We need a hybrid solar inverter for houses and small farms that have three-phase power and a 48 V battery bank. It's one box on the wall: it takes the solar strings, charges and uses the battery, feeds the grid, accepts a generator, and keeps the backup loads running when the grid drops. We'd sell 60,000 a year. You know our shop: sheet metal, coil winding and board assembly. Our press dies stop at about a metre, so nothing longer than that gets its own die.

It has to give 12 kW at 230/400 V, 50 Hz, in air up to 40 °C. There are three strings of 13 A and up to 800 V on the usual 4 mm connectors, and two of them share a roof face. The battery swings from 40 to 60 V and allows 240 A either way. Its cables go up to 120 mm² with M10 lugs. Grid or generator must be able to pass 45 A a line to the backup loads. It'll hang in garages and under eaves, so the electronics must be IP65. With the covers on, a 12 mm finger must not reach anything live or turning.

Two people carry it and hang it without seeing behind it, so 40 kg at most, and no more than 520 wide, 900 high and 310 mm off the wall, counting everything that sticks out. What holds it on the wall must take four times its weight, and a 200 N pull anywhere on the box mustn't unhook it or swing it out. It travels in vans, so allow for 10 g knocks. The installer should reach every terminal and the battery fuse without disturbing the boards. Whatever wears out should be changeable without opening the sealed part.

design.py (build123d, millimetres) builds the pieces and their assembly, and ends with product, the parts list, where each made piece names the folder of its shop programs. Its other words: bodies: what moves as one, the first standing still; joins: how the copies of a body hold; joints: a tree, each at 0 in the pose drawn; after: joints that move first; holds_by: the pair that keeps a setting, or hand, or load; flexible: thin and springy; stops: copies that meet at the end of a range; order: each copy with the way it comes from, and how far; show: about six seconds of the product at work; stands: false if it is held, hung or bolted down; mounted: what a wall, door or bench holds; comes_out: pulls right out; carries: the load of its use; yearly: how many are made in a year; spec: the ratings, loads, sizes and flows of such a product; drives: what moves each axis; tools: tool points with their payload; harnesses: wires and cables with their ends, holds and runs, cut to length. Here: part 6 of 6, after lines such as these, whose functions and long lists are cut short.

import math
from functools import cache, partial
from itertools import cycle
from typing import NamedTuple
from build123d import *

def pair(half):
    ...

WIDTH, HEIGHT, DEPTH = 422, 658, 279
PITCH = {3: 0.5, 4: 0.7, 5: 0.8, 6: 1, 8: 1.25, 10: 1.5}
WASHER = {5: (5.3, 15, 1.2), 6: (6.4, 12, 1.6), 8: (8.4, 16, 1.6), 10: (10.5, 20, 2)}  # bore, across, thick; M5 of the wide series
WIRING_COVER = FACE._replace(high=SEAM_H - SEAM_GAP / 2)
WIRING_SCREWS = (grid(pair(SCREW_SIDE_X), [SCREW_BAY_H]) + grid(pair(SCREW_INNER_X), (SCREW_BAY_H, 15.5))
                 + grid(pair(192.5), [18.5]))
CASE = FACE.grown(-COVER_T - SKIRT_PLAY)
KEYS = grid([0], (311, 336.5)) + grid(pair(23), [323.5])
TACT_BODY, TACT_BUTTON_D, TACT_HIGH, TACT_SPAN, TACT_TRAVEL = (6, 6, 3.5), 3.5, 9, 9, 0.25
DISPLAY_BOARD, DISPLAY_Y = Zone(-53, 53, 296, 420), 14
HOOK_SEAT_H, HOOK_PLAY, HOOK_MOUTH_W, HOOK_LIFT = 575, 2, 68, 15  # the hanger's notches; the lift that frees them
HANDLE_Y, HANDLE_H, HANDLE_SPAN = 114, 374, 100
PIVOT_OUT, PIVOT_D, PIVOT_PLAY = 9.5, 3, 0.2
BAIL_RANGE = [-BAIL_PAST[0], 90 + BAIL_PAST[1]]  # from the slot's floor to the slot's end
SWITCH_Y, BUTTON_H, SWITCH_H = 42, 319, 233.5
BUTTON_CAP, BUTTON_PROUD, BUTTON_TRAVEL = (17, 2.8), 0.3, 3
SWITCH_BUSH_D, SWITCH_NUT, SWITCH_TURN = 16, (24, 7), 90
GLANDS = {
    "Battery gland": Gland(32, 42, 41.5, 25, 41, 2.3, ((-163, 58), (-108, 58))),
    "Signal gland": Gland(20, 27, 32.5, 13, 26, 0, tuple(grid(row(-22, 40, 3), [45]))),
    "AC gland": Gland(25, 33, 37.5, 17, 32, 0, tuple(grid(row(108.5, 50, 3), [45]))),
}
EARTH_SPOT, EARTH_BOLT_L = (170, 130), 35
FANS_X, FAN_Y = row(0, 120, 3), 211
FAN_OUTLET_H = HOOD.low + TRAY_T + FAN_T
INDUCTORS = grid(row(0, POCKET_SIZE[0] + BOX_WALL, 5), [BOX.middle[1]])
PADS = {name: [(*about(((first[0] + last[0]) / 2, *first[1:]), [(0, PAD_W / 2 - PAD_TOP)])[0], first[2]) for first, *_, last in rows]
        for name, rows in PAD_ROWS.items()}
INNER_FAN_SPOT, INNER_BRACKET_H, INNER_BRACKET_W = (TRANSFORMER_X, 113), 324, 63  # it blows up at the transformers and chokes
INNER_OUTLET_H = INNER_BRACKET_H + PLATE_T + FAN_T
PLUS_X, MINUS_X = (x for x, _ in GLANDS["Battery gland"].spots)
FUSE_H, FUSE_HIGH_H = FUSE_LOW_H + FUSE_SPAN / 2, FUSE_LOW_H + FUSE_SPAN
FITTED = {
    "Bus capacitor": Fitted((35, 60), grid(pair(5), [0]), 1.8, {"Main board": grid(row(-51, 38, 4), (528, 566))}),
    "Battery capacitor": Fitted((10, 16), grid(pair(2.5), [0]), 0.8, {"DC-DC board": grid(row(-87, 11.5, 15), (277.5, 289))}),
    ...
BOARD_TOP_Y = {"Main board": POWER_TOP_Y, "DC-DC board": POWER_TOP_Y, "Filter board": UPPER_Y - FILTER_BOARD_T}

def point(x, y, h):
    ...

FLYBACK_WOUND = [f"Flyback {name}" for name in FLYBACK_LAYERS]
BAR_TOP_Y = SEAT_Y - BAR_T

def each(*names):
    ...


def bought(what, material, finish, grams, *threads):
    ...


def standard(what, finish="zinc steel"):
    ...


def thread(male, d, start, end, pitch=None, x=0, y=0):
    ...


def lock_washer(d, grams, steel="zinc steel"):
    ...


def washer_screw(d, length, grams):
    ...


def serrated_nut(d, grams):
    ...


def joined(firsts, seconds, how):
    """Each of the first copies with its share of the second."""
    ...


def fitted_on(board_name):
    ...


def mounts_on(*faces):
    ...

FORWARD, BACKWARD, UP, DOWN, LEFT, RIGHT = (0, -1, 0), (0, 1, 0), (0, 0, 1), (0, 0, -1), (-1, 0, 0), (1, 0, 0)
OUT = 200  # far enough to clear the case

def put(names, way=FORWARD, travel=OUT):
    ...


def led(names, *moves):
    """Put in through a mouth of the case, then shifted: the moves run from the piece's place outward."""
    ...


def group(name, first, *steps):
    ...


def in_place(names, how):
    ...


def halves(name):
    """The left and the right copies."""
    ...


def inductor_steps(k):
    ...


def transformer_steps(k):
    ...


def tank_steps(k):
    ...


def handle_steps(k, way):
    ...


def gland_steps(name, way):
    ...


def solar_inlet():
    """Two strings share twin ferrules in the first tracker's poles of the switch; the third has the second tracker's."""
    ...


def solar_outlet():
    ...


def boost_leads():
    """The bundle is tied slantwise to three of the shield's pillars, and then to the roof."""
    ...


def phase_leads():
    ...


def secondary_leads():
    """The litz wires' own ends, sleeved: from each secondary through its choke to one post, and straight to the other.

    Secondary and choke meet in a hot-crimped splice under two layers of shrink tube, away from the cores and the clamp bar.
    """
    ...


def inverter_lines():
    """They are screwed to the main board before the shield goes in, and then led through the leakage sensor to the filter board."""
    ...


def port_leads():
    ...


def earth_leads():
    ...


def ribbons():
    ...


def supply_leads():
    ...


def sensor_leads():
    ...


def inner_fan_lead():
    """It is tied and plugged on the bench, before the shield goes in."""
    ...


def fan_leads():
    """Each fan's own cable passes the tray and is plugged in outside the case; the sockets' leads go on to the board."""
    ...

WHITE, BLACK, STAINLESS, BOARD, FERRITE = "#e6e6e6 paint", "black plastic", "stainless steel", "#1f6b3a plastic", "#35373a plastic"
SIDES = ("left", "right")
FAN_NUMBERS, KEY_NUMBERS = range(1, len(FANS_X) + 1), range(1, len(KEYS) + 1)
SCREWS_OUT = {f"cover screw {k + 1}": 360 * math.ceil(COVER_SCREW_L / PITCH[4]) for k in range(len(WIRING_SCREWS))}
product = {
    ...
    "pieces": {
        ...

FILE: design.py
        "Tray screw": bought("button head screw M4 x 8 with a nylon locking patch", "stainless steel 304", STAINLESS, 1.1, thread(True, 4, 0, -8)),
        **dict.fromkeys(("Clamp screw", "Power board screw", "Shield screw", "Board screw",
                         "Deck screw", "Communication screw", "Rail screw", "Saddle screw"), standard("ISO7045 M4x8")),
        **dict.fromkeys(("Block screw", "Earth way screw"), standard("ISO7045 M4x10")),
        **dict.fromkeys(("Display screw", "Thermistor screw"), standard("ISO7045 M3x6")),
        **dict.fromkeys(("Socket screw", "Sensor screw"), standard("ISO7045 M3x8")),
        "Earth bar screw": standard("ISO7045 M4x16"),
        "Power post screw": standard("ISO7045 M5x14"),
        "Device screw": washer_screw(3, 16, 1.2),
        "Wire post screw": washer_screw(4, 8, 1.9),
        "Logger screw": standard("ISO7045 M3x20", STAINLESS),
        "Earth bolt": bought("stud bolt M6 x 35, DIN 976", "stainless steel 304", STAINLESS, 6.5, thread(True, 6, *pair(EARTH_BOLT_L / 2))),
        "Earth washer": standard("ISO7089 M6", STAINLESS),
        "Earth nut": standard("ISO4032 M6", STAINLESS),
        "Handle nut": serrated_nut(6, 3.8),
        **dict.fromkeys(("Cover earth nut", "Wall earth nut", "Inner fan nut"), serrated_nut(4, 1.5)),
        "Earth lock washer": lock_washer(6, 0.8, STAINLESS),
        "Power post flat washer": bought("wide washer M5, DIN 9021, {} x {} x {}".format(*WASHER[5]), "steel", "zinc steel", 1.5),
        "Power post washer": lock_washer(5, 0.4),
        "Fuse lock washer": lock_washer(8, 1.6),
        "Battery lock washer": lock_washer(10, 2.7),
        "Fuse washer": standard("ISO7089 M8"),
        "Fuse nut": standard("ISO4032 M8"),
        "Battery washer": standard("ISO7089 M10"),
        "Battery bolt": standard("ISO4017 M10x25"),
    },
    "bodies": {
        "case": ["Case wall-1"],
        "DC knob": ["DC knob-1", "DC switch shaft-1"],
        "button": ["Button cap-1"],
        "wiring cover": ["Wiring cover-1", "Wiring gasket-1", "Cover earth stud-2", "Cover earth nut-2"],
        **{name: [screw] for name, screw in zip(SCREWS_OUT, each("Wiring cover screw"))},
        **{f"{side} handle": [bail] for side, bail in zip(SIDES, each("Handle bail"))},
        **{f"rotor {k}": [f"Fan rotor-{k}"] for k in FAN_NUMBERS},
        "inner rotor": ["Inner fan rotor-1"],
        **{f"key {k}": [f"Key plunger-{k}"] for k in KEY_NUMBERS},  # the keypad's keys move with them on their webs
    },
    "joins": [
        *joined(each("Case back", "Case flange"), ["Case wall-1"], "weld"),  # tight laser seams, ground flush
        *joined(each("Cover earth stud", "Wall earth stud"), each("Upper cover", "Wiring cover", "Case wall"), "weld"),  # capacitor discharge
        *joined(each("Flange nut"), ["Case flange-1"], "press"),
        *joined(each("Back nut", "Case standoff", "Deck stud"), ["Case back-1"], "press"),
        *joined(each("Hood nut"), ["Hood-1"], "press"),
        *joined(each("Stay nut"), ["Back panel-1"], "press"),
        *joined(each("Hanger"), ["Wall bracket-1"], "rests"),  # the wall stay's anchor keeps it there
        *joined(each("Saddle nut"), ["Clamp bar-1"], "press"),
        *joined(each("Shield standoff", "Shield stud"), ["Shield plate-1"], "press"),
        *joined(each("Shield bushing"), ["Shield plate-1"], "snap"),
        *joined(each("Tray bushing"), ["Fan tray-1"], "snap"),
        *joined(each("Deck standoff", "Deck nut"), ["Terminal deck-1"], "press"),
        *joined(each("Display standoff", "Lamp lens", "Alarm lens"), ["Upper cover-1"], "press"),
        *joined(each("Handle pin"), each("Handle post"), "press"),
        *joined(each("DC knob"), ["DC switch shaft-1"], "press"),  # it is sold with the switch, and clips on its square
        *joined(each("Upper gasket", "Overlay"), ["Upper cover-1"], "glue"),
        *joined(each("Keypad", "Display frame"), ["Upper cover-1"], "glue"),  # silicone sealant
        *joined(each("Window pane"), ["Display frame-1"], "glue"),  # silicone sealant on the ledge
        *joined(each("Wiring gasket"), ["Wiring cover-1"], "glue"),
        *joined(each("Window pane"), ["Overlay-1"], "glue"),
        *joined(each("Lamp lens", "Alarm lens"), ["Overlay-1"], "glue"),  # clear sealant under their heads
        *joined(each("Screen gasket", "Logger gasket"), each("Screen", "Logger socket"), "glue"),
        *joined(each("Screen"), ["Display board-1"], "glue"),
        *joined(each("Insulating sheet", "Ribbon clip") + mounts_on("shield", "shield's rear"), ["Shield plate-1"], "glue"),
        *joined(each("Ferrite clamp") + mounts_on("back"), ["Case back-1"], "glue"),
        *joined(mounts_on("side", "sill", "roof"), ["Case wall-1"], "glue"),
        *joined(mounts_on("deck"), ["Terminal deck-1"], "glue"),
        *joined(each("Key switch"), ["Display board-1"], "solder"),
        *joined(each("MOSFET"), ["DC-DC board-1"], "solder"),
        *joined(each("Bridge IGBT", "IGBT", "Boost diode"), ["Main board-1"], "solder"),
        *[join for name in BOARD_TOP_Y for join in joined(fitted_on(name), each(name), "solder")],
        *joined(each("Gap spacer"), each("Inductor core"), "glue"),
        *joined(each("Gap spacer")[0::2], each("Inductor block")[0::2], "glue"),
        *joined(each("Gap spacer")[1::2], each("Inductor block")[1::2], "glue"),
        *joined(each("Coil sleeve"), each("Inductor coil"), "glue"),  # varnish
        *joined(each("Coil tab"), each("Inductor coil"), "solder"),  # resistance brazed
        *joined(each("Inductor coil"), each("Coil link"), "solder"),  # resistance brazed
        *[join for name in ("Inductor coil", "Inductor core", "Core band", "Coil cradle") for join in joined(each(name), each("Potting"), "glue")],
        *joined(each("Potting"), ["Inductor box-1"], "glue"),  # the resin bonds as it cures
        *joined(each("Transformer core")[0::2], each("Transformer core")[1::2], "glue"),
        *joined(each("Transformer core"), each("Transformer bobbin"), "glue"),
        *joined(each("Secondary winding"), each("Transformer bobbin"), "glue"),  # varnish
        *joined(each("Winding barrier"), each("Secondary winding"), "glue"),
        *joined(each("Primary winding"), each("Winding barrier"), "glue"),
        *[join for name in ("Secondary margin", "Lead margin") for join in joined(each(name), each("Transformer bobbin"), "glue")],  # self-adhesive
        *joined(each("Primary margin"), each("Winding barrier"), "glue"),
        *joined(each("Primary ferrule"), each("Primary winding"), "crimp"),
        *joined(each("Core pad"), ["Heat sink-1"], "glue"),  # self-adhesive
        *joined(each("Core cushion"), ["Clamp bar-1"], "glue"),

        *joined(each("Tank core")[0::2], each("Tank core")[1::2], "glue"),
        *joined(each("Tank core"), each("Tank bobbin"), "glue"),
        *joined(each("Tank winding"), each("Tank bobbin"), "glue"),  # varnish
        *joined(each("Tank barrier"), each("Tank winding"), "glue"),
        *joined(each("Tank cushion"), each("Tank saddle"), "glue"),
        *joined(["Flyback core-2", "Flyback bobbin-1", "Supply board-1"], ["Flyback core-1"], "glue"),
        *joined(each(*FLYBACK_WOUND), each("Flyback bobbin", *FLYBACK_WOUND[:-1]), "glue"),  # varnish
        *joined(each("Bobbin pin"), ["Flyback bobbin-1"], "press"),  # the windings' ends are soldered to them
        *joined(each("Bobbin pin"), ["Supply board-1"], "solder"),
        *joined(each("Choke winding"), ["Filter board-1"], "solder"),
        *joined(each("Choke winding"), ["Choke core-1"], "glue"),
        *joined(each("Choke winding", "Filter board"), ["Choke base-1"], "glue"),
        *[["Battery block-1", insert, "overmould"] for insert in each("Battery insert", "Fuse stud")],
        *joined(each("End stop"), ["Terminal rail-1"], "clamp"),
    ],
    "joints": [
        {"name": "DC switch", "type": "hinge", "on": "case", "moves": "DC knob", "at": point(CASE.left, SWITCH_Y, SWITCH_H),
         "axis": RIGHT, "range": [0, SWITCH_TURN], "holds_by": ["DC switch body-1", "DC switch shaft-1"]},  # its own detents
        {"name": "on-off", "type": "slide", "on": "case", "moves": "button", "at": point(CASE.left, SWITCH_Y, BUTTON_H),
         "axis": RIGHT, "range": [0, BUTTON_TRAVEL], "holds_by": ["Button body-1", "Button cap-1"]},  # its own latch
        *[{"name": f"{side} handle", "type": "hinge", "on": "case", "moves": f"{side} handle", "axis": (0, 0, -hand), "holds_by": "hand",
           "at": point(hand * (CASE.right + PIVOT_OUT), HANDLE_Y, HANDLE_H), "range": BAIL_RANGE}
          for side, hand in zip(SIDES, pair(1))],
        *[{"name": f"fan {k}", "type": "hinge", "on": "case", "moves": f"rotor {k}", "at": point(x, FAN_Y, FAN_OUTLET_H), "axis": DOWN}
          for k, x in zip(FAN_NUMBERS, FANS_X)],
        {"name": "inner fan", "type": "hinge", "on": "case", "moves": "inner rotor", "at": point(*INNER_FAN_SPOT, INNER_OUTLET_H), "axis": DOWN},
        *[{"name": f"key {k}", "type": "slide", "on": "case", "moves": f"key {k}", "at": point(x, DISPLAY_Y - TACT_HIGH, h),
           "axis": BACKWARD, "range": [0, TACT_TRAVEL]} for k, (x, h) in zip(KEY_NUMBERS, KEYS)],
        *[{"name": name, "type": "screw", "on": "case", "moves": name, "at": point(x, 0, h), "axis": FORWARD, "pitch": PITCH[4],
           "range": [0, turn], "comes_out": True} for (name, turn), (x, h) in zip(SCREWS_OUT.items(), WIRING_SCREWS)],
        {"name": "wiring cover", "type": "slide", "on": "case", "moves": "wiring cover", "at": point(0, 0, WIRING_COVER.middle[1]),
         "axis": FORWARD, "range": [0, OUT], "comes_out": True, "after": SCREWS_OUT},
    ],
    "stops": [{"joint": f"{side} handle", "at": end, "between": [bail, posts[0]]}
              for side, bail, posts in zip(SIDES, each("Handle bail"), halves("Handle post")) for end in BAIL_RANGE],
    # Hub motors of about 40 % efficiency: 2.2 W at 3000 rpm in the duct, 1.8 W at 4500 rpm inside
    "drives": [
        *[{"joint": f"fan {k}", "by": [f"Fan frame-{k}", f"Fan rotor-{k}"], "rated": 0.003, "peak": 0.006, "speed": 18000, "brake": False}
          for k in FAN_NUMBERS],
        {"joint": "inner fan", "by": each("Inner fan frame", "Inner fan rotor"), "rated": 0.0015, "peak": 0.003, "speed": 27000, "brake": False},
    ],
    # Supplies, loads and what reaches them:
    #   solar, 160 to 800 V, 26 + 13 A: connectors, 4 mm2 to the DC switch, 6 and 4 mm2 to the main board's boost stages
    #   battery, 40 to 60 V, 240 A: M10 bolts, fuse and shunt, busbars to the DC-DC board, its posts to the primaries' tails
    #   bus, 680 to 850 V as the battery stands: two secondaries with their chokes, and five inductors, by 4 and 6 mm2 to posts of the main board
    #   AC, 230/400 V, 18.2 A and 45 A through: 6 mm2 to the filter board, 10 mm2 from its relays to the rail terminals
    #   supply and step-down boards: fused feeds from bus and battery; the on-off button switches their 12 V, 3.5 A, to the control board
    #   grid and generator: a fused 30 W module each on the filter board, by AWG18 to the same 12 V rail
    #   12 V by the ribbons: gate drivers, relay coils, and three fans of 0.18 A from the communication board, each by its own fuse and socket
    #   12 V from the control board: the inner fan, 0.15 A, through the shield's bushing
    #   5 V: the display from the control board, 0.2 A; the logger from the communication board, 0.3 A
    #   sensors: a thermistor to each power board, the shunt to the communication board, and on by the ribbons to the control board
    #   each primary's Hall sensor and their trip line: from the DC-DC board by its ribbon and the main board's to the control board
    #   earth: bolt to earth bar by 10 mm2, a strap of 2.5 mm2 to each cover
    "harnesses": [solar_inlet(), solar_outlet(), boost_leads(), *phase_leads(), *secondary_leads(), inverter_lines(), *port_leads(),
                  *earth_leads(), *ribbons(), *supply_leads(), *sensor_leads(), inner_fan_lead(), *fan_leads()],
    # Terminal screws and earth nuts are listed with their posts, and are tightened with the lugs
    "order": [
        {"put": ["Case back-1"]},
        put(each("Back nut")), put(each("Case standoff", "Deck stud"), BACKWARD),
        put(["Case wall-1"]), put(["Wall earth stud-1"], LEFT, 20),
        group("flange", ["Case flange-1"], put(each("Flange nut"), BACKWARD)), put(["@flange"]),
        *handle_steps(0, LEFT), *handle_steps(1, RIGHT), led(["Wall earth nut-1"], (-50, 0, 0)),
        *[led(mounts_on(face), move) for face, move in (("back", (0, -40, -50)), ("side", (50, 0, 0)), ("sill", (0, 0, 50)), ("roof", (0, 0, -50)))],
        *[step for fitting, ring in zip(each("Solar plug", "Solar socket", "Vent"), each("Fitting O-ring"))
          for step in (group(fitting.lower(), [fitting], put([ring], UP)), put([f"@{fitting.lower()}"], DOWN))],
        group("logger socket", ["Logger socket-1"], put(["Logger gasket-1"], UP)), put(["@logger socket"], DOWN),
        led(each("Solar locknut", "Vent locknut", "Socket screw"), (0, 0, 60)),
        group("earth bolt", ["Earth bolt-1"], put(each("Earth sealing washer"), UP),
              *[put([name], DOWN) for name in ("Earth nut-2", "Earth washer-2", "Earth lock washer-2", "Earth nut-4")]),
        put(["@earth bolt"], DOWN), *[led([name], (0, 0, 60)) for name in ("Earth nut-1", "Earth washer-1", "Earth lock washer-1", "Earth nut-3")],
        *[step for name in GLANDS for step in gland_steps(name, DOWN)],
        led(each("Battery gland locknut"), (0, 0, 40), (10, 0, 0)), led(each("Signal gland locknut", "AC gland locknut"), (0, 0, 40)),
        *[step for socket, ring in zip(each("Fan socket"), each("Fan socket O-ring"))
          for step in (group(socket.lower(), [socket], put([ring], BACKWARD)), put([f"@{socket.lower()}"]))],
        put(each("Fan socket nut"), BACKWARD),

        *[inductor_steps(k) for k in range(len(INDUCTORS))],
        group("inductors", ["Inductor box-1"], put(each("Coil cradle")), *[put([f"@inductor {k + 1}"]) for k in range(len(INDUCTORS))],
              in_place(each("Potting"), "poured"), put(["Box gasket-1"])),
        put(["@inductors"], BACKWARD), led(each("Box screw"), (0, -20, 0), (0, 0, -10)),
        group("sink", ["Heat sink-1"], put(each("Sink gasket", "Sink standoff", "Clamp pillar", "Thermistor")), put(each("Thermistor screw"))),
        put(["@sink"], BACKWARD), put(each("Sink screw", *PADS, "Core pad")),

        # The devices are soldered while screwed to a pallet that copies the sink, with its pads and standoffs
        group("main board", ["Main board-1"], put(fitted_on("Main board")), put(each("Bridge IGBT", "IGBT", "Boost diode"), BACKWARD)),
        group("DC-DC board", ["DC-DC board-1"], put(fitted_on("DC-DC board")), put(each("MOSFET"), BACKWARD)),
        put(["@main board"]), put(["@DC-DC board"]), put(each("Device sleeve")),
        put(each("Power board screw", "Device screw") + each("Wire post screw")[:len(FITTED["Wire post"].spots["Main board"])]),
        transformer_steps(0), transformer_steps(1), put(["@transformer 1"]), put(["@transformer 2"]),
        group("clamp", ["Clamp bar-1"], put(each("Saddle nut")), put(each("Core cushion"), BACKWARD), *tank_steps(0), *tank_steps(1),
              put(each("Saddle screw"), BACKWARD)),
        put(["@clamp"]), put(each("Clamp screw", "Shield pillar")),

        led(each("Tie post", "Ferrite clamp"), (0, -20, 0), (0, 0, -50)), put(each("Deck pillar")),
        group("deck", ["Terminal deck-1"], put(each("Deck standoff", "Deck nut"), BACKWARD),
              put(each("Terminal rail", "Earth bar", "Communication board") + mounts_on("deck")),
              put(each("Rail screw", "Earth bar screw", "Earth way screw", "Communication screw")),
              *[put([name], RIGHT) for name in ["End stop-1", *each("AC terminal"), "End stop-2"]]),
        put(["@deck"]), put(each("Deck screw")),
        group("battery block", each("Battery insert", "Fuse stud"), put(["Battery block-1"], BACKWARD)),  # moulded round them
        led(["@battery block"], (0, -10, 0), (3, 0, -10)), put(each("Block screw", "Terminal bar")),
        led(["Plus busbar-1"], (0, -30, 0), (0, 0, 80)), led(["Minus busbar-1"], (0, -30, 0), (0, 0, 80)),
        put(each("Battery fuse", "Battery shunt", "Power post flat washer")), put(each("Fuse washer", "Battery washer", "Power post washer")),
        put(each("Fuse lock washer", "Battery lock washer", "Power post screw")), put(each("Fuse nut", "Battery bolt")),
        group("isolator", ["DC switch body-1", "DC switch shaft-1"], put(["Switch O-ring-2"], LEFT)),
        led(["@isolator"], (50, 0, 0), (0, 0, 12)), put(["DC switch nut-1"], LEFT), put(["DC knob-1"], LEFT),
        group("push button", ["Button body-1", "Button cap-1"], put(["Switch O-ring-1"], RIGHT)),
        put(["@push button"], LEFT), led(["Button nut-1"], (45, 0, 0)),

        group("inner fan", ["Inner fan bracket-1"], put(each("Inner fan frame", "Inner fan rotor"), UP), put(each("Inner fan screw"), DOWN)),
        group("choke", ["Choke core-1"], in_place(each("Choke winding"), "wound"), put(["Choke base-1"], BACKWARD)),
        group("filter board", ["Filter board-1"], put(fitted_on("Filter board")), put(["@choke"]),
              put(each("Wire post screw")[len(FITTED["Wire post"].spots["Main board"]):])),
        group("supply board", ["Flyback bobbin-1"], put(each("Bobbin pin"), BACKWARD), *[in_place(each(name), "wound") for name in FLYBACK_WOUND],
              put(["Flyback core-1"], BACKWARD), put(["Flyback core-2"]), put(["Supply board-1"], BACKWARD)),
        group("shield", ["Shield plate-1"], put(each("Shield standoff") + mounts_on("shield's rear"), BACKWARD),
              put(each("Shield stud", "Shield bushing", "Insulating sheet", "Ribbon clip") + mounts_on("shield")),
              put(["@inner fan"], BACKWARD), put(each("Inner fan nut"), BACKWARD),
              put(["Leakage sensor-1"], UP), put(each("Sensor screw"), DOWN, 20),
              put(["@filter board"]), put(["@supply board"]), put(each("Control board", "Step-down board")), put(each("Board screw"))),
        put(["@shield"]), put(each("Shield screw")),

        group("hood", ["Hood-1"], put(halves("Hood nut")[0], RIGHT, 20), put(halves("Hood nut")[1], LEFT, 20)),
        put(["@hood"], BACKWARD), put(each("Hood screw"), BACKWARD),
        group("fan tray", ["Fan tray-1"], put(each("Tray bushing"), DOWN),
              *[put([f"Fan frame-{k}", f"Fan rotor-{k}"], UP) for k in FAN_NUMBERS], put(each("Fan screw"), DOWN)),
        put(["@fan tray"], BACKWARD), put(each("Tray screw"), BACKWARD),
        group("back panel", ["Back panel-1"], put(each("Stay nut"), UP, 20), put(["Wall stay-1"], DOWN), put(each("Lock screw"), DOWN)),
        put(["@back panel"], BACKWARD), put(["Hanger-1"], BACKWARD), put(halves("Panel screw")[0], LEFT), put(halves("Panel screw")[1], RIGHT),

        group("display", ["Display board-1"], *[put([f"Key switch-{k}", f"Key plunger-{k}"]) for k in KEY_NUMBERS],
              put(["Screen-1"]), put(["Screen gasket-1"])),
        group("upper cover", ["Upper cover-1"], put(["Cover earth stud-1"], BACKWARD), put(each("Display standoff")), put(["Overlay-1"]),
              put(each("Lamp lens", "Alarm lens")), put(each("Window pane", "Keypad", "Upper gasket") + ["Cover earth nut-1"], BACKWARD),
              put(["Display frame-1"], BACKWARD), put(["@display"], BACKWARD), put(each("Display screw"), BACKWARD)),
        put(["@upper cover"]), put(each("Upper cover screw")),
        group("wiring cover", ["Wiring cover-1"], put(["Cover earth stud-2"], BACKWARD), put(["Wiring gasket-1", "Cover earth nut-2"], BACKWARD)),
        put(["@wiring cover"]), put(each("Wiring cover screw")),
        put(["Logger-1", "Antenna-1"], DOWN), put(each("Logger screw"), DOWN),
        {"put": ["Wall bracket-1"], "path": [(0, 0, -HOOK_LIFT), (0, OUT, 0)]},
    ],
    "show": [
        {"move": {"left handle": 90, "right handle": 90, **SCREWS_OUT}, "seconds": 0.6},
        {"move": {"wiring cover": OUT}, "seconds": 0.9},
        {"move": {"wiring cover": 0}, "seconds": 0.7},
        {"move": {"left handle": 0, "right handle": 0, **dict.fromkeys(SCREWS_OUT, 0)}, "seconds": 0.6},
        {"move": {"DC switch": SWITCH_TURN}, "seconds": 0.6},
        {"move": {"on-off": BUTTON_TRAVEL}, "seconds": 0.3},
        {"light": True, "seconds": 0.5},
        {"move": {"key 4": TACT_TRAVEL}, "seconds": 0.2},
        {"move": {"key 4": 0}, "seconds": 0.2},
        {"move": {"inner fan": 2160, **{f"fan {k}": 1440 for k in FAN_NUMBERS}}, "seconds": 1.8, "steady": True},
    ],
    "carries": [{"on": ["Hanger-1"], "newtons": 1320}],  # the bracket's proof load, four times the weight
    "stands": False,
    "mounted": ["Wall bracket-1"],
    "spec": {
        "grams": 33600,
        "size": [None, DEPTH, None],
        "volts": 400, "amps": 18.2, "hz": 50, "watts": 12000, "ka": 6, "watts_lost": 700, "cooling": "forced air", "ip": "IP65",
        "swap": {"pull": FORWARD, "grip": "Battery fuse-1", "live": False, "tools": True},
        "mates": [
            *[["Case wall-1", f"gland hole M{gland.thread}", point(*gland.spots[0], CASE.low), DOWN] for gland in GLANDS.values()],
            ["Case wall-1", "22 mm hole", point(CASE.left, SWITCH_Y, BUTTON_H), LEFT],
            ["Solar plug-1", "PV male"], ["Solar socket-1", "PV female"],
            ["Battery bolt-1", "stud M10"], ["Battery bolt-2", "stud M10"], ["Fuse stud-1", "stud M8"], ["Fuse stud-3", "stud M8"],
            ["Battery fuse-1", "strip fuse 50.8"], ["Fuse stud-1", "strip holder 50.8", point(PLUS_X, BAR_TOP_Y, FUSE_H), FORWARD],
            ["Terminal rail-1", "DIN rail"], ["AC terminal-1", "DIN foot"],
        ],
    },
}
